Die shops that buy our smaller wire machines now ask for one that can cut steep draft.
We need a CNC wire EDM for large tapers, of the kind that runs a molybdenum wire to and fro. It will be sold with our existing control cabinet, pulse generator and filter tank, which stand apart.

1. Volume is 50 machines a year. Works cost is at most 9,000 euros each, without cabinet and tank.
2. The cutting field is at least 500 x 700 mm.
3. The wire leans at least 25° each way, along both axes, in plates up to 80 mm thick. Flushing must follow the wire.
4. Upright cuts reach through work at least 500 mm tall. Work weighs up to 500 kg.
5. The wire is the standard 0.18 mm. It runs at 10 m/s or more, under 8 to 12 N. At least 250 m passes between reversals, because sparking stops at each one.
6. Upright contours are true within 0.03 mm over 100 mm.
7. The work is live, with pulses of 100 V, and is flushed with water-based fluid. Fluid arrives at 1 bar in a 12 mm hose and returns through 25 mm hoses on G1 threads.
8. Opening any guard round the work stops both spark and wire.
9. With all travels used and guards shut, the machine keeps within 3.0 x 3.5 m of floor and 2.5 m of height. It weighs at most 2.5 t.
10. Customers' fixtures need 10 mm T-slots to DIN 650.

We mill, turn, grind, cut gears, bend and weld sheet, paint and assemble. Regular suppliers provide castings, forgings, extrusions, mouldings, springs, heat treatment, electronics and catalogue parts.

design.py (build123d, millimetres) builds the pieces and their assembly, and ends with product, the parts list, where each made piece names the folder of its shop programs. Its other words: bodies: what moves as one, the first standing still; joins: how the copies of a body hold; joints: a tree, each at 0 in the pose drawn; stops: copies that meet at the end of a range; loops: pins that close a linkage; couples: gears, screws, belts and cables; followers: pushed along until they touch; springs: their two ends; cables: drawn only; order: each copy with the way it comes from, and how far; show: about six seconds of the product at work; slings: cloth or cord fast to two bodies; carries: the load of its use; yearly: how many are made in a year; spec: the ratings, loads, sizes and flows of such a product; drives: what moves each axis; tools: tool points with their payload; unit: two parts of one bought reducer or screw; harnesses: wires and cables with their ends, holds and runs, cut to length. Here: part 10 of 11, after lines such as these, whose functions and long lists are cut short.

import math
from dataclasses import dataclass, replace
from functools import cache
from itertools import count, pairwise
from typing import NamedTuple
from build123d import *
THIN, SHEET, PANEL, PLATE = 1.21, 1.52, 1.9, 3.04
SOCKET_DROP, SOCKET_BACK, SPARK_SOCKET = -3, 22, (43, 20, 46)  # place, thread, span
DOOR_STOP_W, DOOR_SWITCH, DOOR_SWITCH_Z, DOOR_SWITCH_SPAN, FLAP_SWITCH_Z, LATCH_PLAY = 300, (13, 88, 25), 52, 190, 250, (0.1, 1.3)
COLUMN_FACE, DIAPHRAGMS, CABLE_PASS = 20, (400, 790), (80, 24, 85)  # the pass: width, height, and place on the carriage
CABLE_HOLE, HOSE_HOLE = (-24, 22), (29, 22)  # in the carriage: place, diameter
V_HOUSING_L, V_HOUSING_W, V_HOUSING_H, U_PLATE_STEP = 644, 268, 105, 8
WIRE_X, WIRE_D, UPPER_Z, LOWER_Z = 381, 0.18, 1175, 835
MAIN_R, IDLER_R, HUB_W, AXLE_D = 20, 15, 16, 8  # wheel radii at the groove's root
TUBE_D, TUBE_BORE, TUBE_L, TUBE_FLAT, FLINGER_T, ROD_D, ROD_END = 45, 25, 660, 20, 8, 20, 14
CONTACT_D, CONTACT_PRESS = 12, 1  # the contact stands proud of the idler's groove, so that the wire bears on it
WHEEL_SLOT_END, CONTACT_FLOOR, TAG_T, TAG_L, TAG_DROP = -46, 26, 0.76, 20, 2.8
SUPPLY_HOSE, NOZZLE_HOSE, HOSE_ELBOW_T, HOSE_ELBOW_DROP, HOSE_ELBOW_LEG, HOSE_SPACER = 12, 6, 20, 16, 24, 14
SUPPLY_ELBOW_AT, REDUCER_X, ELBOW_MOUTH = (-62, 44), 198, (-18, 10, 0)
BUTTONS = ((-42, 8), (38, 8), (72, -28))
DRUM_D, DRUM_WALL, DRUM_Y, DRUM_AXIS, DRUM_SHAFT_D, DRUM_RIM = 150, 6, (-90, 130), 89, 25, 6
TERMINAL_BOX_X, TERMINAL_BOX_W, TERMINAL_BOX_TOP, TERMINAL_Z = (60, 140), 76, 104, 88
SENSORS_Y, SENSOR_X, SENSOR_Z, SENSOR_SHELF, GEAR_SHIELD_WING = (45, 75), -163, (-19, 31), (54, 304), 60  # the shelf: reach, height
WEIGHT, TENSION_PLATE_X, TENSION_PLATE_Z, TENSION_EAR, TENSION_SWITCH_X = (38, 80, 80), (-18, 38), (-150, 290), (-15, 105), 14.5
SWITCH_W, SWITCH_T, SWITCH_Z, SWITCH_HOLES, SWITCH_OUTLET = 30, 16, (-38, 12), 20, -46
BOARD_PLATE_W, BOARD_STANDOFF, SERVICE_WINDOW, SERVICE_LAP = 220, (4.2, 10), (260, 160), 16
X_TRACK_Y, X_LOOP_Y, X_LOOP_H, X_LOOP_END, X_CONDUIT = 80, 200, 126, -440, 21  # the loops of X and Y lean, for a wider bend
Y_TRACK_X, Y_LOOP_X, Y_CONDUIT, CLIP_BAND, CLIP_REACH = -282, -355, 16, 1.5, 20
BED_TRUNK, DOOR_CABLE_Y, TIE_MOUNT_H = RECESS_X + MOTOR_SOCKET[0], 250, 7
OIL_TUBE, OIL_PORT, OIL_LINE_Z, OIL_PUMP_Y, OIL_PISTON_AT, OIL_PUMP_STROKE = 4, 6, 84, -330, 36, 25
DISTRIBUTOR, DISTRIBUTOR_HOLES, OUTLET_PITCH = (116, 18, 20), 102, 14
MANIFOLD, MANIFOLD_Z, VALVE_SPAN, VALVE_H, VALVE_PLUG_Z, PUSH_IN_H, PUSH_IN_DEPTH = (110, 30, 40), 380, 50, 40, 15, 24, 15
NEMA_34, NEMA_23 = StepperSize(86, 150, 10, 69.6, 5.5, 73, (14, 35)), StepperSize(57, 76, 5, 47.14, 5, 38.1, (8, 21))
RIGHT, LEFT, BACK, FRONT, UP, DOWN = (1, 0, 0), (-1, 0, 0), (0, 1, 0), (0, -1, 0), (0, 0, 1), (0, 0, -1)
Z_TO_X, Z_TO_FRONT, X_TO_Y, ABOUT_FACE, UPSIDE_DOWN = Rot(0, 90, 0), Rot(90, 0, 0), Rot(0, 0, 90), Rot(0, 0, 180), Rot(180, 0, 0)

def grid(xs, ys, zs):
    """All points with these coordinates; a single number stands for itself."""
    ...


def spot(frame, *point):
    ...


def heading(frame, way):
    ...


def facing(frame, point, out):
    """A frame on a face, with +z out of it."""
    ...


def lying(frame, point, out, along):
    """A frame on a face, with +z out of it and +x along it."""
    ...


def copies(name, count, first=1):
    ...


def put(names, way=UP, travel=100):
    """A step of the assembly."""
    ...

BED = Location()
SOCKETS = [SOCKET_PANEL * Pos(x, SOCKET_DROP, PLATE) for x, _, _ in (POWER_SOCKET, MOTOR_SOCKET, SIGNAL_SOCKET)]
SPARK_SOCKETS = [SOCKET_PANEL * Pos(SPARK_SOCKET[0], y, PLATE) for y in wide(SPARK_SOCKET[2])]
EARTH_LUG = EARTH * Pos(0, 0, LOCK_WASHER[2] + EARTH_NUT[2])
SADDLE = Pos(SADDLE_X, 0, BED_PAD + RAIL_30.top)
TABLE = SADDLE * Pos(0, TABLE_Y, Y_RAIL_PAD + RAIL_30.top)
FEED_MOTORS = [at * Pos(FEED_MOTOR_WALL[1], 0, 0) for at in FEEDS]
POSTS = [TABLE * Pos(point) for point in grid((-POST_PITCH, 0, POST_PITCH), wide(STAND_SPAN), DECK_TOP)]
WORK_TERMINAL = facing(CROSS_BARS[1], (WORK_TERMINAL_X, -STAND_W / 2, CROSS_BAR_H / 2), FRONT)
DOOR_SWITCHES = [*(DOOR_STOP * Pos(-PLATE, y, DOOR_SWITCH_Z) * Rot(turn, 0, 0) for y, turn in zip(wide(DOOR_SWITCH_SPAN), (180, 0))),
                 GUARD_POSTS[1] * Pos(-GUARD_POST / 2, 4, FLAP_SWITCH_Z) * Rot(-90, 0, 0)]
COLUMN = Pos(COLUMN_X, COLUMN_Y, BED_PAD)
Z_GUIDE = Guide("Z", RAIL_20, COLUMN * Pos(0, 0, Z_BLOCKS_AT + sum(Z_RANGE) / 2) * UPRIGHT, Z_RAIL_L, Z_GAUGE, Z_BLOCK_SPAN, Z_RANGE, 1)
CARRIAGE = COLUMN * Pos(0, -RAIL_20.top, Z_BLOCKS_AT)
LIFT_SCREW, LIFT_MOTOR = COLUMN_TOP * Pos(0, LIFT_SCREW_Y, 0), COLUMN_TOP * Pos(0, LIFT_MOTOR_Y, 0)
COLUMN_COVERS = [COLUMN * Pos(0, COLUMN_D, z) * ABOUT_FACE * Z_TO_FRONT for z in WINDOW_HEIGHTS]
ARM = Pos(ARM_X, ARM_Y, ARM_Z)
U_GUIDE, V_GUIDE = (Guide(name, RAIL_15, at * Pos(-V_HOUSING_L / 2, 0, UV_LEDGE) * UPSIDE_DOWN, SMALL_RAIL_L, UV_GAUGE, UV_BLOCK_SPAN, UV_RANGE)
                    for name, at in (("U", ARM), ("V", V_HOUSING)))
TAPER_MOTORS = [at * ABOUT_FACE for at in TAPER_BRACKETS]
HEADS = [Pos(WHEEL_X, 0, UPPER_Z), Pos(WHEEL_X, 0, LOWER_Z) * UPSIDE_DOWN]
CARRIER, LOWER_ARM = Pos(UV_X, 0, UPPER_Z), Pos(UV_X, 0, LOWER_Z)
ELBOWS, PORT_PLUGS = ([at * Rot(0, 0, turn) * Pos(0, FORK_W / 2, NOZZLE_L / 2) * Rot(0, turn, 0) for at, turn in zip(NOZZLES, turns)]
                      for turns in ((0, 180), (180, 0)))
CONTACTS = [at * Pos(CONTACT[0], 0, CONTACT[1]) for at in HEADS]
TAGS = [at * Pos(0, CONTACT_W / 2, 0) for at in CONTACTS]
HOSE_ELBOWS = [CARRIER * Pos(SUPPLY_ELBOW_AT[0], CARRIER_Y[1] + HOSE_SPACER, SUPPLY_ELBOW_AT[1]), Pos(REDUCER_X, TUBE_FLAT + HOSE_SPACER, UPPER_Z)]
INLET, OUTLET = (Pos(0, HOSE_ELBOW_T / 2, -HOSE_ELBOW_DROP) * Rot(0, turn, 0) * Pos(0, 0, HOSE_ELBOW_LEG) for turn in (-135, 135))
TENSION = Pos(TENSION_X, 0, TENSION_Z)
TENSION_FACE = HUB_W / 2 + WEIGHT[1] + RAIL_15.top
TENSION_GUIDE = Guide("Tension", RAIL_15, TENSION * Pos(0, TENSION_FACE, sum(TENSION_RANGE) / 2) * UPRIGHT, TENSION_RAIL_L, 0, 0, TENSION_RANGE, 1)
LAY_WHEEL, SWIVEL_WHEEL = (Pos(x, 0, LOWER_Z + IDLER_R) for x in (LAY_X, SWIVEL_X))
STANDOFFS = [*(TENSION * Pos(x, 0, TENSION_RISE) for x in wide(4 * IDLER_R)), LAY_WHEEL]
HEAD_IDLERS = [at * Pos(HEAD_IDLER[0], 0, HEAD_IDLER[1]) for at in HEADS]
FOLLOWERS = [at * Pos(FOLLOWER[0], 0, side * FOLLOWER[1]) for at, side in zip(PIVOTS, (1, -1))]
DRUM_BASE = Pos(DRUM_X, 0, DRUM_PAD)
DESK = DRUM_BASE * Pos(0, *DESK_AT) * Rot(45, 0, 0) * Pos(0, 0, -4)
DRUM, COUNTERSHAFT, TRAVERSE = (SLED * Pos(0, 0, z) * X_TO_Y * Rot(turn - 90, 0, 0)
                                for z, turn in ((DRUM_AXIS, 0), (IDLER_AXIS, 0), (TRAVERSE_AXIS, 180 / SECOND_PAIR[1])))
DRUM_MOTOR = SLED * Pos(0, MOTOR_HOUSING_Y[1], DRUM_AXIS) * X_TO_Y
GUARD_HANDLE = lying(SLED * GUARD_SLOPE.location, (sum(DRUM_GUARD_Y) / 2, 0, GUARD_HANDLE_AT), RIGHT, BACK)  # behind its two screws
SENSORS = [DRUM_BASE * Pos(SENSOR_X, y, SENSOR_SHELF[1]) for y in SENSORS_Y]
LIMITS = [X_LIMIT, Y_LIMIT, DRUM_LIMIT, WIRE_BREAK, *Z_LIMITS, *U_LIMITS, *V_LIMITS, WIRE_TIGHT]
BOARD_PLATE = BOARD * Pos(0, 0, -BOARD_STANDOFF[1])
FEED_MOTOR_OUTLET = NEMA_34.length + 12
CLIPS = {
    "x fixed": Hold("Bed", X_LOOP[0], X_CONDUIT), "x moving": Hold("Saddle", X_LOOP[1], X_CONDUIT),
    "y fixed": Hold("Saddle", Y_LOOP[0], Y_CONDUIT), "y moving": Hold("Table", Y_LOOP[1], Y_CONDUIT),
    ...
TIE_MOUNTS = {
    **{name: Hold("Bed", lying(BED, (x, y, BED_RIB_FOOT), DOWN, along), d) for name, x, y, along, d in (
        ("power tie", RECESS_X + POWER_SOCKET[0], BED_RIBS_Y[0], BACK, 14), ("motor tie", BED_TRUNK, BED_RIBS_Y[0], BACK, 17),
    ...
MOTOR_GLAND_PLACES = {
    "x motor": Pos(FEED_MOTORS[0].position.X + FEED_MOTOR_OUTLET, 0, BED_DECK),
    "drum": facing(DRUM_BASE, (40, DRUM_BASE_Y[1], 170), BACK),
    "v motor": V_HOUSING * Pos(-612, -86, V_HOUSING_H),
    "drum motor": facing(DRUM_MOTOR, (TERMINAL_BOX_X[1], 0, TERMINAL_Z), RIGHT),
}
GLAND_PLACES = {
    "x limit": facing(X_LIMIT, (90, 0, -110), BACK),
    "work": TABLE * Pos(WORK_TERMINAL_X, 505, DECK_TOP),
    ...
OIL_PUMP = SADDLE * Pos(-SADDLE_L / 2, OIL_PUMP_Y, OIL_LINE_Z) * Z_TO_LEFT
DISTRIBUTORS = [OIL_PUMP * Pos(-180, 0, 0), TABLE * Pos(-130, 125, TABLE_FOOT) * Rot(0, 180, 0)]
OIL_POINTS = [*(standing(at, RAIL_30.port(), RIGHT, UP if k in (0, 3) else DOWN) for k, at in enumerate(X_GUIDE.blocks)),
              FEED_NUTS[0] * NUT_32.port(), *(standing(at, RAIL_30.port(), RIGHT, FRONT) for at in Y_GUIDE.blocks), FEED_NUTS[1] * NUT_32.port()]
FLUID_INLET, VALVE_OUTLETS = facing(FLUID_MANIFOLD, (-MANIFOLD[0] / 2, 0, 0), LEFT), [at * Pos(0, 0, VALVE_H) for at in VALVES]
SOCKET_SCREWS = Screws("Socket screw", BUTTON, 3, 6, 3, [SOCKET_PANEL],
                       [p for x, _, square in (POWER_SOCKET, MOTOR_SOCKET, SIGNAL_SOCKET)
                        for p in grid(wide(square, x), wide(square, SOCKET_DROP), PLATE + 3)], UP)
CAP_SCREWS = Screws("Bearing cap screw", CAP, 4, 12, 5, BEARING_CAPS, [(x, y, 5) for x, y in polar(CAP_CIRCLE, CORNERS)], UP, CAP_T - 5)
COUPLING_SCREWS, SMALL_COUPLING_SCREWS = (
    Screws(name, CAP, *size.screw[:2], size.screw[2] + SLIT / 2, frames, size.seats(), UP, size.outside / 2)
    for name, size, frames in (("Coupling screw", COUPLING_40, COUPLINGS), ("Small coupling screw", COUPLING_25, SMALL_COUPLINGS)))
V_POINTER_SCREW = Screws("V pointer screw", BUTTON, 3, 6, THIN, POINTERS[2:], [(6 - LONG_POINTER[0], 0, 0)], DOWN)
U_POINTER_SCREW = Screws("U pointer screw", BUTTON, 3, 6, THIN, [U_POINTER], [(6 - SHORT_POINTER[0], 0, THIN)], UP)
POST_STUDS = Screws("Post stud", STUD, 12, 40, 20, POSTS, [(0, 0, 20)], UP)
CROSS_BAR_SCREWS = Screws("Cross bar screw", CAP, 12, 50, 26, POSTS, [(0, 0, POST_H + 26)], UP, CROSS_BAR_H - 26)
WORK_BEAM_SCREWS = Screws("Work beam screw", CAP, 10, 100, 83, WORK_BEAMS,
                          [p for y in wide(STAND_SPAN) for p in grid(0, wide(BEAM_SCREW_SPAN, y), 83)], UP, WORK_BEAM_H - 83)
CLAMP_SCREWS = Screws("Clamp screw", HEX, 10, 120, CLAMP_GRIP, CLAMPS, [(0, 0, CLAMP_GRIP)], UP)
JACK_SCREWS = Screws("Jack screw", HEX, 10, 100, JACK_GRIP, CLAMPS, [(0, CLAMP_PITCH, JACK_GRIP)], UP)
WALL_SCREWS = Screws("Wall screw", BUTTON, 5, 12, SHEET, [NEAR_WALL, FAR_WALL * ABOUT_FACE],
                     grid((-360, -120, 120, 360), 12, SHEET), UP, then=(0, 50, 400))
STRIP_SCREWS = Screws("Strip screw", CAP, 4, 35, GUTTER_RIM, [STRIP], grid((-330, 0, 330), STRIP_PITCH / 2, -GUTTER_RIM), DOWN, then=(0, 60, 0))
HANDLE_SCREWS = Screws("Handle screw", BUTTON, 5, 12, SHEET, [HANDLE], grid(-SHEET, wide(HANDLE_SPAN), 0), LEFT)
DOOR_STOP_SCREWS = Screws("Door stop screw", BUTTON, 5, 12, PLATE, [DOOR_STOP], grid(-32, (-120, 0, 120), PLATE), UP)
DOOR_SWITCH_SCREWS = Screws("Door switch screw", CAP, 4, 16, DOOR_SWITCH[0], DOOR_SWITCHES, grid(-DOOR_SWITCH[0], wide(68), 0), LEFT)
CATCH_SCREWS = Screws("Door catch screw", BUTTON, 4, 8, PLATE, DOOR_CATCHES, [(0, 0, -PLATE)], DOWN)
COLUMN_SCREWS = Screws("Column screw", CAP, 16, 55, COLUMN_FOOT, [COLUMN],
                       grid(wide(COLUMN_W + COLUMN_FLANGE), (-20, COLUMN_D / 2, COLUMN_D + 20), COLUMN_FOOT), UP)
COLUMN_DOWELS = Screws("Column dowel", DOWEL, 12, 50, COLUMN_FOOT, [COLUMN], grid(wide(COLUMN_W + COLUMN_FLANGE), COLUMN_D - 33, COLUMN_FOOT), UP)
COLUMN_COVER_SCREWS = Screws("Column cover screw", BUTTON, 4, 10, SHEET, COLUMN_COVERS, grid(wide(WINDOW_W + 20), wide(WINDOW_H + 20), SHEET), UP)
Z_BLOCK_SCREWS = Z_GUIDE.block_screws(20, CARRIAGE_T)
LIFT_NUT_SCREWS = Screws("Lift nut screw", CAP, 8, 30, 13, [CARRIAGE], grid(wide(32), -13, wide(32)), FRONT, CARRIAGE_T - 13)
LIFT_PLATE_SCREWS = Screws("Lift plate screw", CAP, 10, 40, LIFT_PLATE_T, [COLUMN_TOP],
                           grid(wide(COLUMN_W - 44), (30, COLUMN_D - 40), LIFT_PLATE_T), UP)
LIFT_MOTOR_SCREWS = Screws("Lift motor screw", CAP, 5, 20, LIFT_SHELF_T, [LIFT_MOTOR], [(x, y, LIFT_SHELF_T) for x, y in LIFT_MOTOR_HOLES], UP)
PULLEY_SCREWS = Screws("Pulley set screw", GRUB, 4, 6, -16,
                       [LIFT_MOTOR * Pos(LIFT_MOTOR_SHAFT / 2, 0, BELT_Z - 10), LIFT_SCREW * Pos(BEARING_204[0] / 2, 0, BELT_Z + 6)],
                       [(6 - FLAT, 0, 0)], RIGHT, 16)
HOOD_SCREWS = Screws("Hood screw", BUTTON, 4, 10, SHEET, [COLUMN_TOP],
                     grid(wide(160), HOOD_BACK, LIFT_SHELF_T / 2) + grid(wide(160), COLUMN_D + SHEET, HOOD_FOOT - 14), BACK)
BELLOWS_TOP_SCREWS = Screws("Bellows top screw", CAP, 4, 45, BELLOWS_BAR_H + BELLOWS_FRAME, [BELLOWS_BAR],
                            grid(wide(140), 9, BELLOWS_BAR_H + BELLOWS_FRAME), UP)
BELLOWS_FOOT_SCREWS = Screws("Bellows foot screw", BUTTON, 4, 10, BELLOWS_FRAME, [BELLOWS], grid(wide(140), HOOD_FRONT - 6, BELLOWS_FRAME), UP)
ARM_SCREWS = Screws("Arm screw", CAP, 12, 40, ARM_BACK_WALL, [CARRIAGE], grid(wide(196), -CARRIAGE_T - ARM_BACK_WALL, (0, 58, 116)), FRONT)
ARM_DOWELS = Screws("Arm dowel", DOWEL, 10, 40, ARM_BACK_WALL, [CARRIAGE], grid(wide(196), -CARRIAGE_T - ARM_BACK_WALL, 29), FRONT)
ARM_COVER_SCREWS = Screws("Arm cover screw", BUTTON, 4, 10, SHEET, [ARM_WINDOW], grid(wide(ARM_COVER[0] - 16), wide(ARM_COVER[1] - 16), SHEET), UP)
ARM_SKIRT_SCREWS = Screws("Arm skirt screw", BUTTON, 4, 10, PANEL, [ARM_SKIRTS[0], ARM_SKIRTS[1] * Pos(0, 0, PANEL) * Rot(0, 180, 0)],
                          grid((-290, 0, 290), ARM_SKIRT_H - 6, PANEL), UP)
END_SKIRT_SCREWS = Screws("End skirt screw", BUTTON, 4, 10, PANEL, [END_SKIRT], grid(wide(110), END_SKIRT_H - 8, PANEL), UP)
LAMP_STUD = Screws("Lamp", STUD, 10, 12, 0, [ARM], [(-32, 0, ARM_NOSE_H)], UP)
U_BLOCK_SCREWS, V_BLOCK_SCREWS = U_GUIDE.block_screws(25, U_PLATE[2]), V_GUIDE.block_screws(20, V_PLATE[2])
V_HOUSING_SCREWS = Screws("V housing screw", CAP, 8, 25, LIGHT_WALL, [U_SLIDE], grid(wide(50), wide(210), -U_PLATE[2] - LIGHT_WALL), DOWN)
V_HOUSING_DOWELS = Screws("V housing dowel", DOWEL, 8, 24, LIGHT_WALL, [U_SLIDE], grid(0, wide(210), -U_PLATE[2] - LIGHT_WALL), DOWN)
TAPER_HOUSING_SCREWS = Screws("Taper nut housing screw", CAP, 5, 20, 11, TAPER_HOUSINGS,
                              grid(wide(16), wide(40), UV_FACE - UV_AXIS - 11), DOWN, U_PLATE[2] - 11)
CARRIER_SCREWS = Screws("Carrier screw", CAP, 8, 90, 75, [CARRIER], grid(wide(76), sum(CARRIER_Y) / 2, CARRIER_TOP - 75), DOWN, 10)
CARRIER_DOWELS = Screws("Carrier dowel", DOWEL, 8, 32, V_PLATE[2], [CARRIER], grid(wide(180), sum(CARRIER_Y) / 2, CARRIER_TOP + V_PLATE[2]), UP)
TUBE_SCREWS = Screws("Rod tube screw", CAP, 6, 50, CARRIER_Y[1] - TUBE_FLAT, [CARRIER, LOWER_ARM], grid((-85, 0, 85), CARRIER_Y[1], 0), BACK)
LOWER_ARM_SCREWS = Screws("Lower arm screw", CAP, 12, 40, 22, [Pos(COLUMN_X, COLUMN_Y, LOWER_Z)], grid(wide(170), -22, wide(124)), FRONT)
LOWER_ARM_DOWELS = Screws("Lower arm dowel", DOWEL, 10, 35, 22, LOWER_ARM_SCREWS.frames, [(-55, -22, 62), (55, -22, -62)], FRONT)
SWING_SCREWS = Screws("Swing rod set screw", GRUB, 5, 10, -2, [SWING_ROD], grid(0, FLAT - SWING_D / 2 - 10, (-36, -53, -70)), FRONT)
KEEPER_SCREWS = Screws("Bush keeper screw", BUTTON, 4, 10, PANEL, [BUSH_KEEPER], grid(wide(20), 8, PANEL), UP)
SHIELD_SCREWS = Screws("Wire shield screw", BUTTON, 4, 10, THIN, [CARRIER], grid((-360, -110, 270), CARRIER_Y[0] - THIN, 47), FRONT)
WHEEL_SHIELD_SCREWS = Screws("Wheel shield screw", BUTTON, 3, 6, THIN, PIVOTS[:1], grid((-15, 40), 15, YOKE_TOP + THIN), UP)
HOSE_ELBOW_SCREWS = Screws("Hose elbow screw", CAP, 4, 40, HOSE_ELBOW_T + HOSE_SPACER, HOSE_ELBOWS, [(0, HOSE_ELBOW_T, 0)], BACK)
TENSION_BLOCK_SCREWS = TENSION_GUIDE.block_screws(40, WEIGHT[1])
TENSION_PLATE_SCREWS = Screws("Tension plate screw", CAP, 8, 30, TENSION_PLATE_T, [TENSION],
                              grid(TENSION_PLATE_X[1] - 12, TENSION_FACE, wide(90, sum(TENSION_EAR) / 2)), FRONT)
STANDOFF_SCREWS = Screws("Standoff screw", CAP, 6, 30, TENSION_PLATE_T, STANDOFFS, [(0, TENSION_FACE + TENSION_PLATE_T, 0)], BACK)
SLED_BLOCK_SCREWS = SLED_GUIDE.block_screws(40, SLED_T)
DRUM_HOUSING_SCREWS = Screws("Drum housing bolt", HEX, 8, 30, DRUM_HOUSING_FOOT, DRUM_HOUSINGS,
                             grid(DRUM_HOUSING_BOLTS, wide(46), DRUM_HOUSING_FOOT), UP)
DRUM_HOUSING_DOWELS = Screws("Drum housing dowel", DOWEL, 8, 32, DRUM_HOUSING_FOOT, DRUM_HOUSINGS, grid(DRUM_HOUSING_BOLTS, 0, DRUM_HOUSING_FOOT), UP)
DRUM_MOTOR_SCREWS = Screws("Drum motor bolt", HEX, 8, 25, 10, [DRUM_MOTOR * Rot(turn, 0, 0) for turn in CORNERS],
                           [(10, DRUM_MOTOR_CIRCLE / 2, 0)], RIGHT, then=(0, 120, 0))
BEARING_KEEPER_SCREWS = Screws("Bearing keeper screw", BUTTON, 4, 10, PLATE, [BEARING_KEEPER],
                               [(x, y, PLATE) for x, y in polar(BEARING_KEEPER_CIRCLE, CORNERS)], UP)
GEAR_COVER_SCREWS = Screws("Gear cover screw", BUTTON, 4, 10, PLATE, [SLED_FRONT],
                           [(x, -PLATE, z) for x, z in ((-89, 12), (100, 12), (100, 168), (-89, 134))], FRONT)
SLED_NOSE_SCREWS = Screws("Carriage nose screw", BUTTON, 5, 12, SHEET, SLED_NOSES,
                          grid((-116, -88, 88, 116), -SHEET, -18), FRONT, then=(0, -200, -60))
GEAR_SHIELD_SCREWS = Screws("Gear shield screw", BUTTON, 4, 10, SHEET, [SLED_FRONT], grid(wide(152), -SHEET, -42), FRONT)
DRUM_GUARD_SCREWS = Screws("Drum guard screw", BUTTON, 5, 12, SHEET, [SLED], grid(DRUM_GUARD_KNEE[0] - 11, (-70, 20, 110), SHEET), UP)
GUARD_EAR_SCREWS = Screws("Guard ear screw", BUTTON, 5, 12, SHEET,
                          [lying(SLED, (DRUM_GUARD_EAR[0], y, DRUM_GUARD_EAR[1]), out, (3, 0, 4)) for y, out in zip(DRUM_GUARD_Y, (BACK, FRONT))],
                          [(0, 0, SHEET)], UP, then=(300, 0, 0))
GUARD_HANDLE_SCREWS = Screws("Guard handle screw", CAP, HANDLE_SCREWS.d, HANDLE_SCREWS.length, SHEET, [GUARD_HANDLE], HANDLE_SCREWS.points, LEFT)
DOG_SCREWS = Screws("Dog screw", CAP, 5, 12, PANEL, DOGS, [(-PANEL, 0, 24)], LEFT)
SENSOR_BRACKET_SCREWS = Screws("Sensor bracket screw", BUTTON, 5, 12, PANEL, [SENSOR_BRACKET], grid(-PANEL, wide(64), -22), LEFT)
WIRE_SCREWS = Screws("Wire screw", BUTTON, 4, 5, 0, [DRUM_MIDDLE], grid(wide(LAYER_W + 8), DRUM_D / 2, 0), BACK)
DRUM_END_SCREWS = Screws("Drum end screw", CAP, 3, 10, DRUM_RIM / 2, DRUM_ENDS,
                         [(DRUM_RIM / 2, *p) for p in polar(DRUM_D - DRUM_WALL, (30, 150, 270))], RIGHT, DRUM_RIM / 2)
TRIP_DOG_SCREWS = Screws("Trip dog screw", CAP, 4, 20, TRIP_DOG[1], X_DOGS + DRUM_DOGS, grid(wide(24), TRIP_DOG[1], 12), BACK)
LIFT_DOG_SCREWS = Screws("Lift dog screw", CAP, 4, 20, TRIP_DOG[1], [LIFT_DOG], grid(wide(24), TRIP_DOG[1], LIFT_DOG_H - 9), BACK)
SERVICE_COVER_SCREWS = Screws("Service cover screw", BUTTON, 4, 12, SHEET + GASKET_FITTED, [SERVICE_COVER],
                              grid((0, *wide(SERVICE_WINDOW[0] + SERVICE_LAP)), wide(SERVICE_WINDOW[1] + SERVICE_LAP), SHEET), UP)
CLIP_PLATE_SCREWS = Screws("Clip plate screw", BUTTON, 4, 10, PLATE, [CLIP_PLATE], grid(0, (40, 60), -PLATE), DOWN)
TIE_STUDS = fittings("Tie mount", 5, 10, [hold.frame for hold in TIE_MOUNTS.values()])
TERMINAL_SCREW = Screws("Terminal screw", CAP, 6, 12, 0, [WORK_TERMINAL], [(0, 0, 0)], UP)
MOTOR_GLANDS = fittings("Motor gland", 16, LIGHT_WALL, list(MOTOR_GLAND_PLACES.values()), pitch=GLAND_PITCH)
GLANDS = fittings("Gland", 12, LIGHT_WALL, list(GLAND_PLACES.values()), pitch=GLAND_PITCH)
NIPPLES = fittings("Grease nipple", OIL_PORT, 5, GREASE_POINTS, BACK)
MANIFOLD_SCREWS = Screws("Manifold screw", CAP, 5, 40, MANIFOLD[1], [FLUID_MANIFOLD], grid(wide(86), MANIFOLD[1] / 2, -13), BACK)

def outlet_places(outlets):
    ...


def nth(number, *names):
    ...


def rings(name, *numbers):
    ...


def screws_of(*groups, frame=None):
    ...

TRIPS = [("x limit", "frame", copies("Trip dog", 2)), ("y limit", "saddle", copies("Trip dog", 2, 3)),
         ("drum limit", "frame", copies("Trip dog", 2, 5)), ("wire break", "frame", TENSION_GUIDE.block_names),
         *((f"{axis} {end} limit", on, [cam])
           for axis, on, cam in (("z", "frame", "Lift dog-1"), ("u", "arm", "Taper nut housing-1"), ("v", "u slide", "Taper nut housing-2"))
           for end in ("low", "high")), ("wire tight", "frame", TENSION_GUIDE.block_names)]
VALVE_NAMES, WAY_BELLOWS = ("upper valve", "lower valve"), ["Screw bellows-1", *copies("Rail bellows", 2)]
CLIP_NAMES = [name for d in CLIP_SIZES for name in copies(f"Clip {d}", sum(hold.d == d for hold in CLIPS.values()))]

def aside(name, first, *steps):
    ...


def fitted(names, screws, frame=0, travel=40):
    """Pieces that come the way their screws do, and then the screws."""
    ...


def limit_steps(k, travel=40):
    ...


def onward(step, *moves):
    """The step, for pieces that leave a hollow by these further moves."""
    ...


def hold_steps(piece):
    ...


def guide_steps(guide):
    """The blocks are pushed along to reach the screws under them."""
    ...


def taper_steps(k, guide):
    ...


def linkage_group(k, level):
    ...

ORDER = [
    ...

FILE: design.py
    aside("drum", "Drum shaft-1", put("Drum end-1", FRONT), put("Drum-1", BACK, 300), put("Drum end-2", BACK), *DRUM_END_SCREWS.steps(),
          {"put": ["Wire layer-1"], "in_place": "wound"}, WIRE_SCREWS.step(), put(rings("Ball bearing", 3), FRONT),
          put(rings("Ball bearing", 4), BACK), put("Gear housing-1", FRONT), put("Motor housing-1", BACK),
          *fitted("Bearing keeper-1", BEARING_KEEPER_SCREWS, travel=80), put("Coupling-3", BACK),
          put(nth(1, "Drum motor case", "Drum motor shaft"), BACK), *DRUM_MOTOR_SCREWS.steps(), MOTOR_GLANDS.step(3), COUPLING_SCREWS.step(2, 80),
          put("Key-1", DOWN), put("Drum pinion-1", FRONT), put("Circlip-1", FRONT)),
    aside("counter gears", "Counter pinion-1", put("Counter gear-1", FRONT), put("Counter bush-1", FRONT)),
    aside("drum carriage", "Drum carriage-1", put("Traverse bush-1", FRONT), {"put": ["Traverse screw-1"], "path": [[0, 50, 0], [0, 0, -80]]},
          put("Key-2", heading(TRAVERSE, BACK)), put("Traverse gear-1", FRONT), put("Circlip-2", FRONT), put("@drum", UP, 200),
          DRUM_HOUSING_SCREWS.step(), DRUM_HOUSING_DOWELS.step(), put("@counter gears", FRONT), put("Countershaft-1", FRONT)),
    {"put": ["@drum carriage"], "path": [[0, -140, 0], [0, 0, 200]]}, SLED_BLOCK_SCREWS.step(),
    onward(put("Gear shield-1", FRONT, GEAR_SHIELD_WING + 10), (0, 0, 150)), GEAR_SHIELD_SCREWS.step(),
    put("Carriage nose-1", FRONT), put("Carriage nose-2", BACK, 150), *SLED_NOSE_SCREWS.steps(),
    put("Gear cover-1", FRONT, 200), GEAR_COVER_SCREWS.step(), put(copies("Oiler", 2)),
    put("Drum guard-1", UP, 200), DRUM_GUARD_SCREWS.step(), *GUARD_EAR_SCREWS.steps(),
    put("Guard handle-1", heading(GUARD_HANDLE, RIGHT)), GUARD_HANDLE_SCREWS.step(),
    put(copies("Reversal dog", 2), LEFT), DOG_SCREWS.step(),
    *fitted("Trip dog-5", TRIP_DOG_SCREWS, 2), *fitted("Trip dog-6", TRIP_DOG_SCREWS, 3), put("@sensors", LEFT), SENSOR_BRACKET_SCREWS.step(),
    aside("tensioner", "Tension plate-1", *guide_steps(TENSION_GUIDE), put("Tension weight-1", FRONT), TENSION_BLOCK_SCREWS.step(),
          *limit_steps(3), *limit_steps(10), *hold_steps("Tension plate"),
          put(copies("Standoff", 3), FRONT, 150), STANDOFF_SCREWS.step(), put(copies("Idler wheel", 4, 5) + copies("Idler wheel hub", 4, 5), FRONT),
          put(copies("Shoulder screw", 4, 5), FRONT)),
    put("@tensioner", RIGHT), TENSION_PLATE_SCREWS.step(),
    # Column, lift and arms
    put("Column-1"), COLUMN_SCREWS.step(), COLUMN_DOWELS.step(), *hold_steps("Column"), *GLANDS.steps()[7:10], *limit_steps(4),
    *limit_steps(5), put(copies("Vent plug", 2), FRONT, 30), *guide_steps(Z_GUIDE),
    aside("valves", "Fluid manifold-1", put(copies("Valve body", 2) + copies("Valve plug", 2)), put("Supply fitting-1", LEFT),
          put(["Supply fitting-2", "Nozzle fitting-1"])),
    *fitted("@valves", MANIFOLD_SCREWS),

    aside("lift carriage", "Lift carriage-1", put("Lift nut-1", BACK), LIFT_NUT_SCREWS.step(), NIPPLES.step(0), *hold_steps("Lift nut"),
          *fitted("Lift dog-1", LIFT_DOG_SCREWS)),
    put("@lift carriage", FRONT, 150), Z_BLOCK_SCREWS.step(),
    put("Lift screw-1", UP, 750), put("Lift plate-1"), LIFT_PLATE_SCREWS.step(), put(rings("Thrust bearing", 5)),
    put("Bearing cap-5"), CAP_SCREWS.step(4),
    {"put": nth(1, "Lift motor case", "Lift motor shaft"), "path": [[0, 0, -38], [0, 120, 0]]}, LIFT_MOTOR_SCREWS.step(),
    put(nth(1, "Motor pulley", "Screw pulley")), PULLEY_SCREWS.step(), put("Locknut-3"), {"put": ["Lift belt-1"], "in_place": "wound"},
    put("Bellows bar-1"), put("Bellows-1", FRONT), BELLOWS_TOP_SCREWS.step(), BELLOWS_FOOT_SCREWS.step(),
    put("Lower arm-1", FRONT), LOWER_ARM_SCREWS.step(), LOWER_ARM_DOWELS.step(), *hold_steps("Lower arm"), linkage_group(1, "lower"),
    put("@lower linkage", FRONT), TUBE_SCREWS.step(1),
    put("Ball bush-1"), put("Bush keeper-1"), KEEPER_SCREWS.step(),
    put("Upper arm-1", FRONT), ARM_SCREWS.step(), ARM_DOWELS.step(), *hold_steps("Upper arm"), put("Eye bolt-1", RIGHT), put("Lamp-1"),
    put("Arm skirt-1", FRONT), put("Arm skirt-2", BACK), *ARM_SKIRT_SCREWS.steps(), put("End skirt-1", RIGHT, 60), END_SKIRT_SCREWS.step(),
    # Taper slides and linkage
    *taper_steps(0, U_GUIDE), aside("u plate", "U plate-1", put("U pointer-1"), U_POINTER_SCREW.step()), put("@u plate", DOWN), U_BLOCK_SCREWS.step(),
    TAPER_HOUSING_SCREWS.step(0),
    aside("v housing", "V housing-1", *hold_steps("V housing"), MOTOR_GLANDS.step(2), GLANDS.step(10)),
    put("@v housing", DOWN), V_HOUSING_SCREWS.step(beyond=V_HOUSING_H), V_HOUSING_DOWELS.step(beyond=V_HOUSING_H),
    *taper_steps(1, V_GUIDE), put("V plate-1", DOWN), V_BLOCK_SCREWS.step(), TAPER_HOUSING_SCREWS.step(1),
    aside("clip plate", "Clip plate-1", *hold_steps("Clip plate")), *fitted("@clip plate", CLIP_PLATE_SCREWS),
    put("Pointer-3", DOWN), V_POINTER_SCREW.step(),
    aside("carrier", "Carrier-1", CARRIER_DOWELS.step()), put("@carrier", DOWN), CARRIER_SCREWS.step(), *hold_steps("Carrier"),
    put("Wire shield-1", FRONT), SHIELD_SCREWS.step(),
    linkage_group(0, "upper"), put("@upper linkage", FRONT), TUBE_SCREWS.step(0), put("Swing rod-1", UP, 800), SWING_SCREWS.step(),
    put("Wheel shield-1"), WHEEL_SHIELD_SCREWS.step(),
    put(copies("Hose spacer", 2), BACK, 50), put(nth(1, "Supply elbow", "Reducing elbow"), BACK, 50), HOSE_ELBOW_SCREWS.step(),
    # Work stand and splash guard
    put("Ribbed strip-1", FRONT), STRIP_SCREWS.step(),
    POST_STUDS.step(), put(copies("Insulating post", len(POSTS))), put(copies("Cross bar", 2)), CROSS_BAR_SCREWS.step(),
    put(copies("Work beam", 2), FRONT, 1400), WORK_BEAM_SCREWS.step(),
    put("Workpiece-1", RIGHT, 900), JACK_SCREWS.step(), put(copies("Strap clamp", 2)), put(copies("Clamp washer", 2)), CLAMP_SCREWS.step(),
    TERMINAL_SCREW.step(),
    aside("door stop", "Door stop-1", put(copies("Door catch", 2), RIGHT), CATCH_SCREWS.step(), *fitted("Door switch-1", DOOR_SWITCH_SCREWS),
          *fitted("Door switch-2", DOOR_SWITCH_SCREWS, 1)),
    aside("near side", "Near wall-1", put(copies("Guard post", 2), BACK), put(copies("Hinge pin half", 2) + copies("Hinge socket half", 2), RIGHT),
          put("Near door-1", BACK), put(nth(1, "Piano hinge wall leaf", "Piano hinge flap leaf"), FRONT), put(copies("Flap magnet", 2), FRONT),
          put(copies("Post cap", 2)), put("Side flap-1", UP, 200), put("Door handle-1", RIGHT), HANDLE_SCREWS.step(), put("Door magnet-1", LEFT),
          *fitted("Door switch-3", DOOR_SWITCH_SCREWS, 2), put("Door magnet-3", BACK)),
    onward(put("@near side", UP, 10), (0, -700, 0)), WALL_SCREWS.step(0),
    aside("far side", "Far wall-1", put(copies("Hinge pin half", 2, 3) + copies("Hinge socket half", 2, 3), RIGHT), put("Far door-1", FRONT),
          put("Door magnet-2", LEFT)),
    put("@far side", BACK, 750), WALL_SCREWS.step(1), onward(put("@door stop", LEFT, 20), (0, 0, 400)), DOOR_STOP_SCREWS.step(), put("Door latch-1"),
    # Covers, after the wiring
    aside("hood", "Hood-1", put("Hood side-1", LEFT), put("Hood side-2", RIGHT)),
    {"put": ["@hood"], "path": [[0, 0, 15], [0, 320, 0]]}, HOOD_SCREWS.step(),
    put(copies("Column cover", len(COLUMN_COVERS)), BACK), COLUMN_COVER_SCREWS.step(), *fitted("Arm cover-1", ARM_COVER_SCREWS),
    put("Service gasket-1", LEFT), *fitted("Service cover-1", SERVICE_COVER_SCREWS),
]


class Wrap(NamedTuple):
    """Something round that the wire runs over: clockwise as seen from the front, or anticlockwise if the radius is negative."""
    frame: Location
    radius: float
    bodies: tuple  # those that carry the wire where it runs on and off
    wheel: str = ""  # the joint that turns with the wire


# The cutting wire: from the top of the drum under lay and swivel wheels, over the upper wheels, down through the work, and back by the lower
# wheels and the tensioner. Both strands meet the drum from wheels on the frame, square to it at any taper
WOUND_R, CONTACT_R = (DRUM_D + WIRE_D) / 2, (CONTACT_D + WIRE_D) / 2
WRAPS = [
    Wrap(DRUM, WOUND_R, ("frame",), "drum"),
    Wrap(LAY_WHEEL, -IDLER_R, ("frame",), "lay wheel"),
    Wrap(SWIVEL_WHEEL, -IDLER_R, ("lower rod",), "swivel wheel"),
    Wrap(FOLLOWERS[0], IDLER_R, ("upper rod",), "upper follower"),
    Wrap(CONTACTS[0], CONTACT_R, ("upper rod",)),
    Wrap(HEAD_IDLERS[0], IDLER_R, ("upper rod",), "upper idler"),
    Wrap(HEADS[0], MAIN_R, ("upper rod", "upper fork"), "upper wheel"),
    Wrap(HEADS[1], MAIN_R, ("lower fork", "lower rod"), "lower wheel"),
    Wrap(HEAD_IDLERS[1], IDLER_R, ("lower rod",), "lower idler"),
    Wrap(CONTACTS[1], CONTACT_R, ("lower rod",)),
    Wrap(FOLLOWERS[1], IDLER_R, ("lower rod",), "lower follower"),
    Wrap(STANDOFFS[1], -IDLER_R, ("frame",), "front idler"),
    Wrap(TENSION, IDLER_R, ("weight",), "tension wheel"),
    Wrap(STANDOFFS[0], -IDLER_R, ("frame",), "rear idler"),
    Wrap(DRUM, WOUND_R, ("frame",)),
]


def strand(first, second):
    """The direction of the taut wire between two wraps."""
    span = second.frame.position - first.frame.position
    return span.normalized().rotate(Axis.Y, math.degrees(math.asin((first.radius - second.radius) / span.length)))


def taut(wraps):
    """Body, point and direction where the wire runs on and off each wrap; a slight wrap has one point, and a half turn three."""
    strands, path = [strand(*pair) for pair in pairwise(wraps)], []
    for (frame, radius, bodies, _), (on, off) in zip(wraps, pairwise(strands[:1] + strands + strands[-1:])):
        turn = on.get_angle(off)
        for share in (0.5,) if turn < 10 else (0, 1) if turn < 120 else (0, 0.5, 1):
            way = on.rotate(Axis.Y, math.copysign(share * turn, radius))
            path.append([bodies[-1 if share == 1 else 0], spot(Pos(frame.position + way.cross(Vector(BACK)) * radius)), heading(BED, way)])
    return path


WIRE_PATH = taut(WRAPS)
FEED_THRUST, TAPER_THRUST, LIFT_THRUST = 4500, 1100, 2900


def cutting(x, y, u, v, drum_turns, z=0):
    """A pose of the cut. The wire turns every wheel, and the weight rises by half of what taper and lift draw."""
    spans = FOLLOWERS[0].position - SWIVEL_WHEEL.position, Vector(0, 0, UPPER_Z - LOWER_Z)
    drawn = sum((span + Vector(u, v, z)).length - span.length for span in spans)
    wheels = {wrap.wheel: round(360 * drum_turns * WOUND_R / wrap.radius) for wrap in WRAPS if wrap.wheel}
    return {"x axis": x, "y axis": y, "z axis": z, "u axis": u, "v axis": v, "tension": round(drawn / 2, 1), **wheels}


# ---------------------------------------------------------------- Wiring and hoses

# Cabinet, pulse generator and filter tank stand apart. Their cables end at the bed's socket panel, and the pump's hose at the manifold.
FEED_CABLE, TAPER_CABLE, LIFT_CABLE = "4x1 screened flex cable", "4x0.75 screened flex cable", "4x0.75 cable"
PAIR, SENSOR_CABLE, CONTROL_CABLE = "2x0.5 flex cable", "3x0.34 cable", "10x0.34 cable"
CORE_COLOURS = ("white", "brown", "green", "yellow", "grey", "pink", "blue", "red", "black", "violet")  # DIN 47100
PHASE_COLOURS = ("brown", "black", "grey", "green-yellow")
LIMIT_USES = [body for body, _, _ in TRIPS]
NOZZLE_INLETS, OIL_INLETS = ([at * Pos(ELBOW_MOUTH) * ABOUT_FACE * Z_TO_X for at in elbows] for elbows in (ELBOWS, OIL_POINTS))


def end(copy, frame, by="ferrule", **more):
    """Wires or a hose leave along the frame's z, in a row along its x."""
    return {"on": copy, "by": by, "at": spot(frame), "out": heading(frame, UP), "row": heading(frame, RIGHT), **more}


def oil_ends(name, frame, outlets):
    (length, width, height), copy = DISTRIBUTOR, f"{name.title()} distributor-1"
    mouths = [facing(frame, (length / 2 + 12, 0, height / 2), RIGHT),
              *(facing(frame, (x, -width / 2 - 16, height / 2), FRONT) for x in outlet_places(outlets))]
    return {f"{name} oil {k or 'in'}": end(copy, mouth, "fitting") for k, mouth in enumerate(mouths)}


ENDS = {
    **{name.lower(): end(f"{name} socket-1", facing(at, (0, 0, -SOCKET_BACK), DOWN), "solder", pitch=pitch)
       for name, at, pitch in zip(("Power", "Motor", "Signal"), SOCKETS, (4, 2.8, 2))},
    **{pole: end(f"Spark socket-{n}", facing(at, (0, 0, -SOCKET_BACK), DOWN))
       for n, (pole, at) in enumerate(zip(("plus", "minus"), SPARK_SOCKETS), 1)},
    "earth": end("Earth stud-1", lying(EARTH_LUG, (0, 0, 0), BACK, UP), "ring M6"),
    "work": end("Terminal screw-1", lying(WORK_TERMINAL, (0, 0, 0), RIGHT, UP), "ring M6"),
    **{f"J{n}": {"board": "Relay board-1", "ref": f"J{n}"} for n in range(1, 12)},
    **{f"{axis} motor": end(f"Feed motor case-{n}", facing(at, (FEED_MOTOR_OUTLET, 0, 0), DOWN))
       for n, (axis, at) in enumerate(zip("xy", FEED_MOTORS), 1)},
    **{f"{axis} motor": end(f"Taper motor case-{n}", lying(at, (64, NEMA_23.side / 2, 14), BACK, RIGHT))
       for n, (axis, at) in enumerate(zip("uv", TAPER_MOTORS), 1)},
    "lift motor": end("Lift motor case-1", lying(LIFT_MOTOR, (0, -39, -110), FRONT, RIGHT)),
    "drum motor": end("Drum motor case-1", lying(DRUM_MOTOR, (TERMINAL_BOX_X[0] + 4, 0, TERMINAL_Z), RIGHT, BACK)),
    "lamp": end("Lamp-1", facing(LAMP_STUD.seats()[0], (0, 0, -LAMP_STUD.length), DOWN), "lead"),
    **{name: end(f"Limit switch-{n}", facing(at, (0, SWITCH_T / 2, SWITCH_OUTLET), DOWN)) for n, (name, at) in enumerate(zip(LIMIT_USES, LIMITS), 1)},
    **{f"{name} sensor": end(f"Proximity sensor-{n}", facing(at, (0, 0, SENSOR_Z[0]), DOWN))
       for n, (name, at) in enumerate(zip(("near", "far"), SENSORS), 1)},
    **{name: end(f"Door switch-{n}", lying(at, (-DOOR_SWITCH[0] / 2, DOOR_SWITCH[1] / 2, 0), BACK, UP))
       for n, (name, at) in enumerate(zip(("near door", "far door", "flap"), DOOR_SWITCHES), 1)},
    **{name: end(copy, facing(DESK, (*at, PANEL - 26), DOWN), pitch=10)
       for name, copy, at in zip(("start", "stop", "emergency"), nth(1, "Start button", "Stop button", "Emergency stop"), BUTTONS)},
    **{f"{level} contact": end(f"Contact tag-{n}", lying(at, (8 - TAG_L, 0, -TAG_DROP), LEFT, UP), "spade 6.3")
       for n, (level, at) in enumerate(zip(("upper", "lower"), TAGS), 1)},
    **{name: end(copy, mouth * Pos(0, 0, -PUSH_IN_DEPTH), "fitting") for name, copy, mouth in (
        *zip(VALVE_NAMES, ("Supply fitting-2", "Nozzle fitting-1"), (at * Pos(0, 0, PUSH_IN_H) for at in VALVE_OUTLETS)),
        *((f"{name.lower()} {way}", f"{name} elbow-1", at * leg) for name, at in zip(("Supply", "Reducing"), HOSE_ELBOWS)
          for way, leg in (("in", INLET), ("out", OUTLET))))},
    **{name: end(copy, at, "fitting") for name, copy, at in (
        *zip(("upper nozzle", "lower nozzle"), copies("Nozzle elbow", 2), NOZZLE_INLETS),
        ("oil pump", "Oil pump-1", facing(OIL_PUMP, (-54, 0, DISTRIBUTOR[2] / 2), LEFT)),
        *((f"oil point {n}", f"Oil elbow-{n}", at) for n, at in enumerate(OIL_INLETS, 1)))},
    **oil_ends("saddle", DISTRIBUTORS[0], 6), **oil_ends("table", DISTRIBUTORS[1], 5),
}
HOLDS = {
    **{name: {"by": copy, "at": spot(frame, 0, 0, CLIP_BAND + d / 2), "along": heading(frame, RIGHT)}
       for (name, (_, frame, d)), copy in zip(CLIPS.items(), CLIP_NAMES)},
    **{name: {"tie": copy, "at": spot(frame, 0, 0, TIE_MOUNT_H + d / 2), "along": heading(frame, RIGHT)}
       for (name, (_, frame, d)), copy in zip(TIE_MOUNTS.items(), TIE_STUDS.names())},
    **{f"{use} gland": {"by": copy, "at": spot(frame, 0, 0, 14), "along": heading(frame, UP)}
       for (use, frame), copy in zip((MOTOR_GLAND_PLACES | GLAND_PLACES).items(), screws_of(MOTOR_GLANDS, GLANDS))},
    **{name: {"tie": "Board plate-1", "at": spot(BOARD_PLATE, side * (BOARD_PLATE_W / 2 - 12), y, PANEL + d / 2), "along": UP}
       for name, side, y, d in (("near plate", 1, -85, 12), ("far plate", -1, -85, 12), ("button tie", 1, 0, 7))},
    "tube tie": {"tie": "Rod tube-2", "at": spot(LOWER_ARM, 190, TUBE_FLAT + 5.5, 0), "along": RIGHT},
    **{name: {"at": spot(frame, *point), "along": along} for name, frame, point, along in (
        ("bed fork", BED, (BED_TRUNK, 70, 101), BACK), ("saddle fork", SADDLE, (Y_TRACK_X, 250, 96), (0, 0.8, 0.6)),
        ("oil fork", SADDLE, (-150, 175, 72), BACK), ("arm fork", ARM, (-700, 45, 180), RIGHT), ("desk fork", DRUM_BASE, (0, -250, 165), BACK))},
}
# What later pieces shut in is plugged or tied before them
EARLY = {**{f"oil point {n}": "Oil elbow-5" for n in range(1, 6)}, **{name: HOLDS[name]["tie"] for name in ("oil 2", "oil 4")},
         **dict.fromkeys(("v tie", "v low limit", "v high limit"), HOLDS["v tie"]["tie"]),
         # Under the bed, while it is bare and stands on trestles
         **dict.fromkeys(("earth", "power", "motor", "signal", "plus", "minus", *(name for name, hold in TIE_MOUNTS.items() if hold.piece == "Bed")),
                         SOCKET_SCREWS.names()[-1])}


def at_points(frame, *points):
    return [spot(frame, *point) for point in points]


def run(*via, **more):
    return {"via": list(via), **more}


def cable(kind, start, finish, nets, amps, pins=(), far_pins=(), colours=("brown", "blue")):
    """Its cores take the pins from 1 on, where no others are named."""
    return {"kind": kind, "from": start, "to": finish,
            "cores": [[net, str(pin), str(far), colour, amps * (net != "PE")]
                      for net, pin, far, colour in zip(nets.split(), pins or count(1), far_pins or count(1), colours)]}


def motor_cable(kind, socket, first_pin, motor, amps, phases="U V W"):
    nets = "".join(f"{motor.upper()}_{phase} " for phase in phases.split()) + "PE"
    return cable(kind, socket, f"{motor} motor", nets, amps, count(first_pin), colours=PHASE_COLOURS)


def hose(d, start, finish):
    return {"kind": "black PU hose", "d": d, "from": start, "to": finish}


def harness(name, runs, cables=(), wires=()):
    stops = [stop for way in runs for stop in way["via"] if isinstance(stop, str)]
    ends, holds = ({stop: kind[stop] | ({"after": EARLY[stop]} if stop in EARLY else {}) for stop in stops if stop in kind} for kind in (ENDS, HOLDS))
    return {"name": name, "after": "Door latch-1", "ends": ends, "holds": holds, "runs": runs, "cables": list(cables), "wires": list(wires)}


BED_RUNS = [
    run("power", 90, "power tie", 450, "trunk"), run("signal", 90, "signal tie", 455, "trunk"), run("motor", 90, "motor tie"),
    run("motor tie", 440, "trunk", cover="ties"),
    run("plus", 95, "spark tie", 445, "trunk"), run("minus", 90, "spark tie"), run("power tie", 150, [-745, -365, 108], "earth"),
    run("trunk", 71, "bed fork"),
    run("bed fork", 430, [-690, 110, 101], [-760, 20, 101], [-775, -120, 105], "near riser", 355, [-885, -150, 170], [-876, -102, 340], "near plate",
        74, "J1"), run("near plate", 130, "J3"),
    run("bed fork", 240, "far riser", 355, [-885, 150, 170], [-876, 102, 340], "far plate", cover="ties"),
    *(run("far plate", length, f"J{n}") for n, length in enumerate((95, 80, 68, 57), 8)),
    run("bed fork", 725, [-700, 190, 130], [-780, 200, 260], [-782, 205, 480], "drum gland"),
    run("drum gland", 760, [-805, 530, 620], [-830, 560, 890], "drum motor gland", 85, "drum motor"),
    run("bed fork", 280, "bed 1", 375, "bed 2", 530, [80, 160, 160], [85, X_TRACK_Y, 300], "x fixed", cover="ties"),
    run("bed 2", 375, "bed 3", 395, "bed 4", 525, [860, 150, 120], [952, 40, 230], "x motor gland", 48, "x motor"),
    run("bed 3", 580, [480, 280, 150], [505, 425, 225], "x limit gland", 190, [440, 670, 252], [385, 630, 275], "x limit"),
    run("x fixed", 680, [-310, X_TRACK_Y, 391.5], [-395, 140, 455], [-310, X_LOOP_Y, 517.5], "x moving", cover="conduit 17"),
]
SADDLE_RUNS = [
    run("x moving", 110, "y limit"), run("x moving", 175, "saddle fork", 145, "y fixed"),
    run("x moving", 1015, *at_points(SADDLE, (-220, 232, 66), (-105, 240, 70), (-90, 330, 122), (-80, 640, 120), (-50, 760, 110)), "y motor"),
    run("y fixed", 720, *at_points(SADDLE, (Y_TRACK_X, 655, 153), (-318, 716, 200), (Y_LOOP_X, 655, 247)), "y moving", cover="conduit 12"),
    *(run(f"saddle oil {k}", length, *at_points(SADDLE, (-378, -X_LOOP_Y, 30)), "oil near")
      for k, length in enumerate((290, 290, 260, 245, 236, 220), 1)),
    run("oil near", 240, "oil point 1"), run("oil near", 340, "oil 2", 330, "oil point 2"),
    run("oil near", 355, *at_points(SADDLE, (-20, -140, 0), (20, -70, 15)), "oil point 5"),
    run("oil near", 470, *at_points(SADDLE, (-150, -160, 70)), "oil fork", 270, "oil point 3"), run("oil fork", 300, "oil 4", 330, "oil point 4"),
    run("oil fork", 200, *at_points(SADDLE, (-220, 228, 52), (-275, 222, 70)), "saddle fork"),
    run("y moving", 330, "table oil in"),
    run("y moving", 425, *at_points(TABLE, (-325, 325, 50), (-295, 400, 50), (-220, 500, 52)), "work gland", 105, "work"),
    run("y moving", 205, "table 1", 220, "table 2", 220, "table 3", 215, "door gland", 140, "far door"),
    run("far door", 235, *at_points(TABLE, (400, 140, 182)), "deck 1", 235, *at_points(TABLE, (400, -196, 182)), "near door"),
    run("near door", 145, "deck 2", 210, "deck 3", 380, *at_points(TABLE, (420, -650, 190)), "flap"),
]
COLUMN_WAYS = [
    run("bed fork", 765, [-530, 300, 140], [-478, 350, 340], [-462, 348, 420], "z foot", 455, "z middle", 545, "z top", cover="ties"),
    run("z top", 180, *at_points(COLUMN, (88, 90, 1245)), "z fixed"),
    run("z fixed", 640, *at_points(COLUMN, (88, 140, 960), (32, 110, 865), (-25, 80, 960)), "z moving", cover="braid"),
    run("z moving", 395, *at_points(CARRIAGE, *grid(CABLE_HOLE[0], (50, -40), CABLE_PASS[2])), "arm fork", cover="ties"),
    run(VALVE_NAMES[0], 300, *at_points(COLUMN, (-30, 166, 515), (-70, 80, 560)), "hose middle", 545, "hose top", 180,
        *at_points(COLUMN, (-91, 90, 1245)), "hose fixed", 760, *at_points(COLUMN, (-91, 140, 900), (-33, 109, 815), (25, 78, 900)), "hose moving",
        320, *at_points(CARRIAGE, *grid(HOSE_HOLE[0], (50, -40), CABLE_PASS[2])), "arm fork"),
    run("z top", 275, "lift tie", 260, *at_points(COLUMN, (0, 100, 1570)), "lift motor"),
    run("z low limit", 103, "z low limit gland", 265, "limit tie", 160, "lift tie"),
    run("z high limit", 103, "z high limit gland", 340, *at_points(COLUMN, (-60, 140, 1400), (-30, 148, 1350)), "lift tie"),
    run("z foot", 145, "lower gland", 210, [-405, 240, 725], [-366, 242, 790], "lower 1", 160, "lower 2", 305, "lower 3", 185, "tube tie",
        130, "lower contact"),
    run("tube tie", 230, "lower nozzle"),
    run(VALVE_NAMES[1], 240, *at_points(COLUMN, (70, 190, 505), (130, 170, 480)), "valve tie", 200, "lower 1"),
]
ARM_RUNS = [
    run("arm fork", 345, "arm 1", 270, "arm 2", 215, *at_points(ARM, (-50, 80, 105), (-34, 30, 92)), "lamp"),
    run("arm fork", 280, *at_points(ARM, (-640, -40, 130), (-612, -90, 85)), "u motor"),
    run("arm fork", 320, "u low limit", 455, *at_points(ARM, (-400, 90, 60), (-100, 90, 60)), "u high limit"),
    run("arm fork", 310, "u fixed", cover="ties"),
    run("u fixed", 480, [30, 259, 1535], [108, 280, 1460], [30, 300, 1384], "u moving", cover="braid"), run("u moving", 112, "v fixed"),
    run("u moving", 205, "v motor gland", 102, "v motor"),
    run("u moving", 120, "v limit gland", 325, "v low limit", 240, "v tie", 240, "v high limit"),
    run("v fixed", 470, [-148, 95, 1382], [-148, 28, 1318], [-148, 95, 1254], "v moving", cover="braid"),
    run("v moving", 365, [-146, 280, 1208], [-135, 200, 1160], "supply in"),
    run("v moving", 295, [-120, 255, 1235], [-70, 100, 1235], "carrier 1", 220, "carrier 2", 140, "upper contact"),
]

HARNESSES = [
    harness("Main", BED_RUNS + SADDLE_RUNS + COLUMN_WAYS + ARM_RUNS, [
        # Power socket: 380 V from the inverter, 220 V from the lift's relays, and 24 V for the lamp. Each Z limit breaks one direction
        motor_cable(FEED_CABLE, "power", 1, "drum", 1.1), motor_cable(LIFT_CABLE, "power", 5, "lift", 0.3, "DOWN UP N"),
        cable(PAIR, "power", "lamp", "LAMP LAMP_0V", 1.5, (9, 10)),
        cable(PAIR, "lift motor", "z low limit", "LIFT_DOWN LOWER", 0.3, (1, 5)),
        cable(PAIR, "lift motor", "z high limit", "LIFT_UP RAISE", 0.3, (2, 6)),
        # Motor socket: 80 V for X and Y, 40 V for U and V
        *(motor_cable(kind, "motor", 4 * k + 1, axis, amps)
          for k, (axis, kind, amps) in enumerate((("x", FEED_CABLE, 5), ("y", FEED_CABLE, 5), ("u", TAPER_CABLE, 3), ("v", TAPER_CABLE, 3)))),
        # Signal socket: 24 V DC. The switches of doors and flap lie in series, as do the two limits of U, and those of V
        cable(CONTROL_CABLE, "signal", "J1", "SUPPLY GND READY FWD REV SPARK X_OK Y_OK U_OK V_OK", 0.3, colours=CORE_COLOURS),
        cable(PAIR, "J3", "far door", "ESTOP DOOR", 0.1, far_pins=(1, 3)),
        cable(PAIR, "far door", "near door", "FAR_SHUT DOOR", 0.1, (2, 3), (1, 3)), cable(PAIR, "near door", "flap", "NEAR_SHUT DOOR", 0.1, (2, 3)),
        cable(PAIR, "J8", "x limit", "+24V X_OK", 0.01), cable(PAIR, "J9", "y limit", "+24V Y_OK", 0.01),
        *(link for block, axis in (("J10", "u"), ("J11", "v")) for link in (
            cable(PAIR, block, f"{axis} low limit", f"+24V {axis.upper()}_OK", 0.01, far_pins=(1, 3)),
            cable(PAIR, f"{axis} low limit", f"{axis} high limit", f"{axis.upper()}_LINK {axis.upper()}_OK", 0.01, (2, 3)))),
        hose(SUPPLY_HOSE, VALVE_NAMES[0], "supply in"), hose(NOZZLE_HOSE, VALVE_NAMES[1], "lower nozzle"),
        *(hose(OIL_TUBE, f"saddle oil {k}", f"oil point {k}") for k in range(1, 6)), hose(OIL_TUBE, "saddle oil 6", "table oil in"),
    ], [
        # Pulses of 100 V, 6 A mean
        ["WORK", "plus.1", "work.1", "6 mm2 red flex", 6],
        *(["WIRE", "minus.1", f"{level} contact.1", "6 mm2 black flex", 3] for level in ("upper", "lower")),
        ["PE", "power.12", "earth.1", "2.5 mm2 green-yellow"],
    ]),
    harness("Buttons", [run("J2", 70, "button tie", 195, "desk fork", 175, "emergency"), run("desk fork", 130, "stop"),
                        run("desk fork", 130, "start")], wires=[
        [net, f"J2.{k + 1}", f"{button}.{k % 2 + 1}", "0.5 mm2 blue", 0.1]
        for k, (net, button) in enumerate(zip("+24V ESTOP READY HOLD HOLD RUN".split(), "emergency emergency stop stop start start".split()))]),
    *(harness(name.capitalize(), [run(block, inside, f"{name} gland", outside, name)],
              [cable(kind, block, name, nets, 0.1, colours=("brown", "black", "blue"))])
      for name, block, inside, outside, kind, nets in (("drum limit", "J4", 360, 175, PAIR, "DOOR TRAVEL"),
                                                       ("near sensor", "J6", 190, 105, SENSOR_CABLE, "+24V NEAR GND"),
                                                       ("far sensor", "J7", 170, 105, SENSOR_CABLE, "+24V FAR GND"))),
    harness("Tensioner", [run("J5", 275, "wire break gland", 155, "wire break", 165, "tension 1",
                              305, spot(TENSION, 26, TENSION_FACE + 48, sum(TENSION_EAR) / 2), "tension 2", 190, "wire tight")],
            [cable(PAIR, "J5", "wire break", "TRAVEL READY", 0.1, far_pins=(1, 3)),
             cable(PAIR, "wire break", "wire tight", "WHOLE READY", 0.1, (2, 3))]),
    harness("Supply hose", [run("supply out", 350, spot(HOSE_ELBOWS[1], -95, 16, -98), "reducing in")],
            [hose(SUPPLY_HOSE, "supply out", "reducing in")]),
    harness("Nozzle hose", [run("reducing out", 205, spot(HOSE_ELBOWS[1], 66, 0, -68), "upper nozzle")],
            [hose(NOZZLE_HOSE, "reducing out", "upper nozzle")]),
    *(harness(f"Oil tube {n}", [run(*via)], [hose(OIL_TUBE, via[0], via[-1])]) for n, via in enumerate((
        ("oil pump", 58, "saddle oil in"), ("table oil 1", 130, "oil 7", 345, "oil point 7"),
        ("table oil 2", 205, *at_points(TABLE, (25, 68, 36)), "oil point 10"),
        ("table oil 3", 300, "oil 6", 345, "oil point 6"), ("table oil 4", 240, "oil 8", 225, "oil point 8"),
        ("table oil 5", 320, *at_points(TABLE, (-185, 70, 40), (-205, 200, 32)), "oil point 9")), 1)),
]

product = {
    "name": "CNC large-taper wire EDM",
    "yearly": 50,
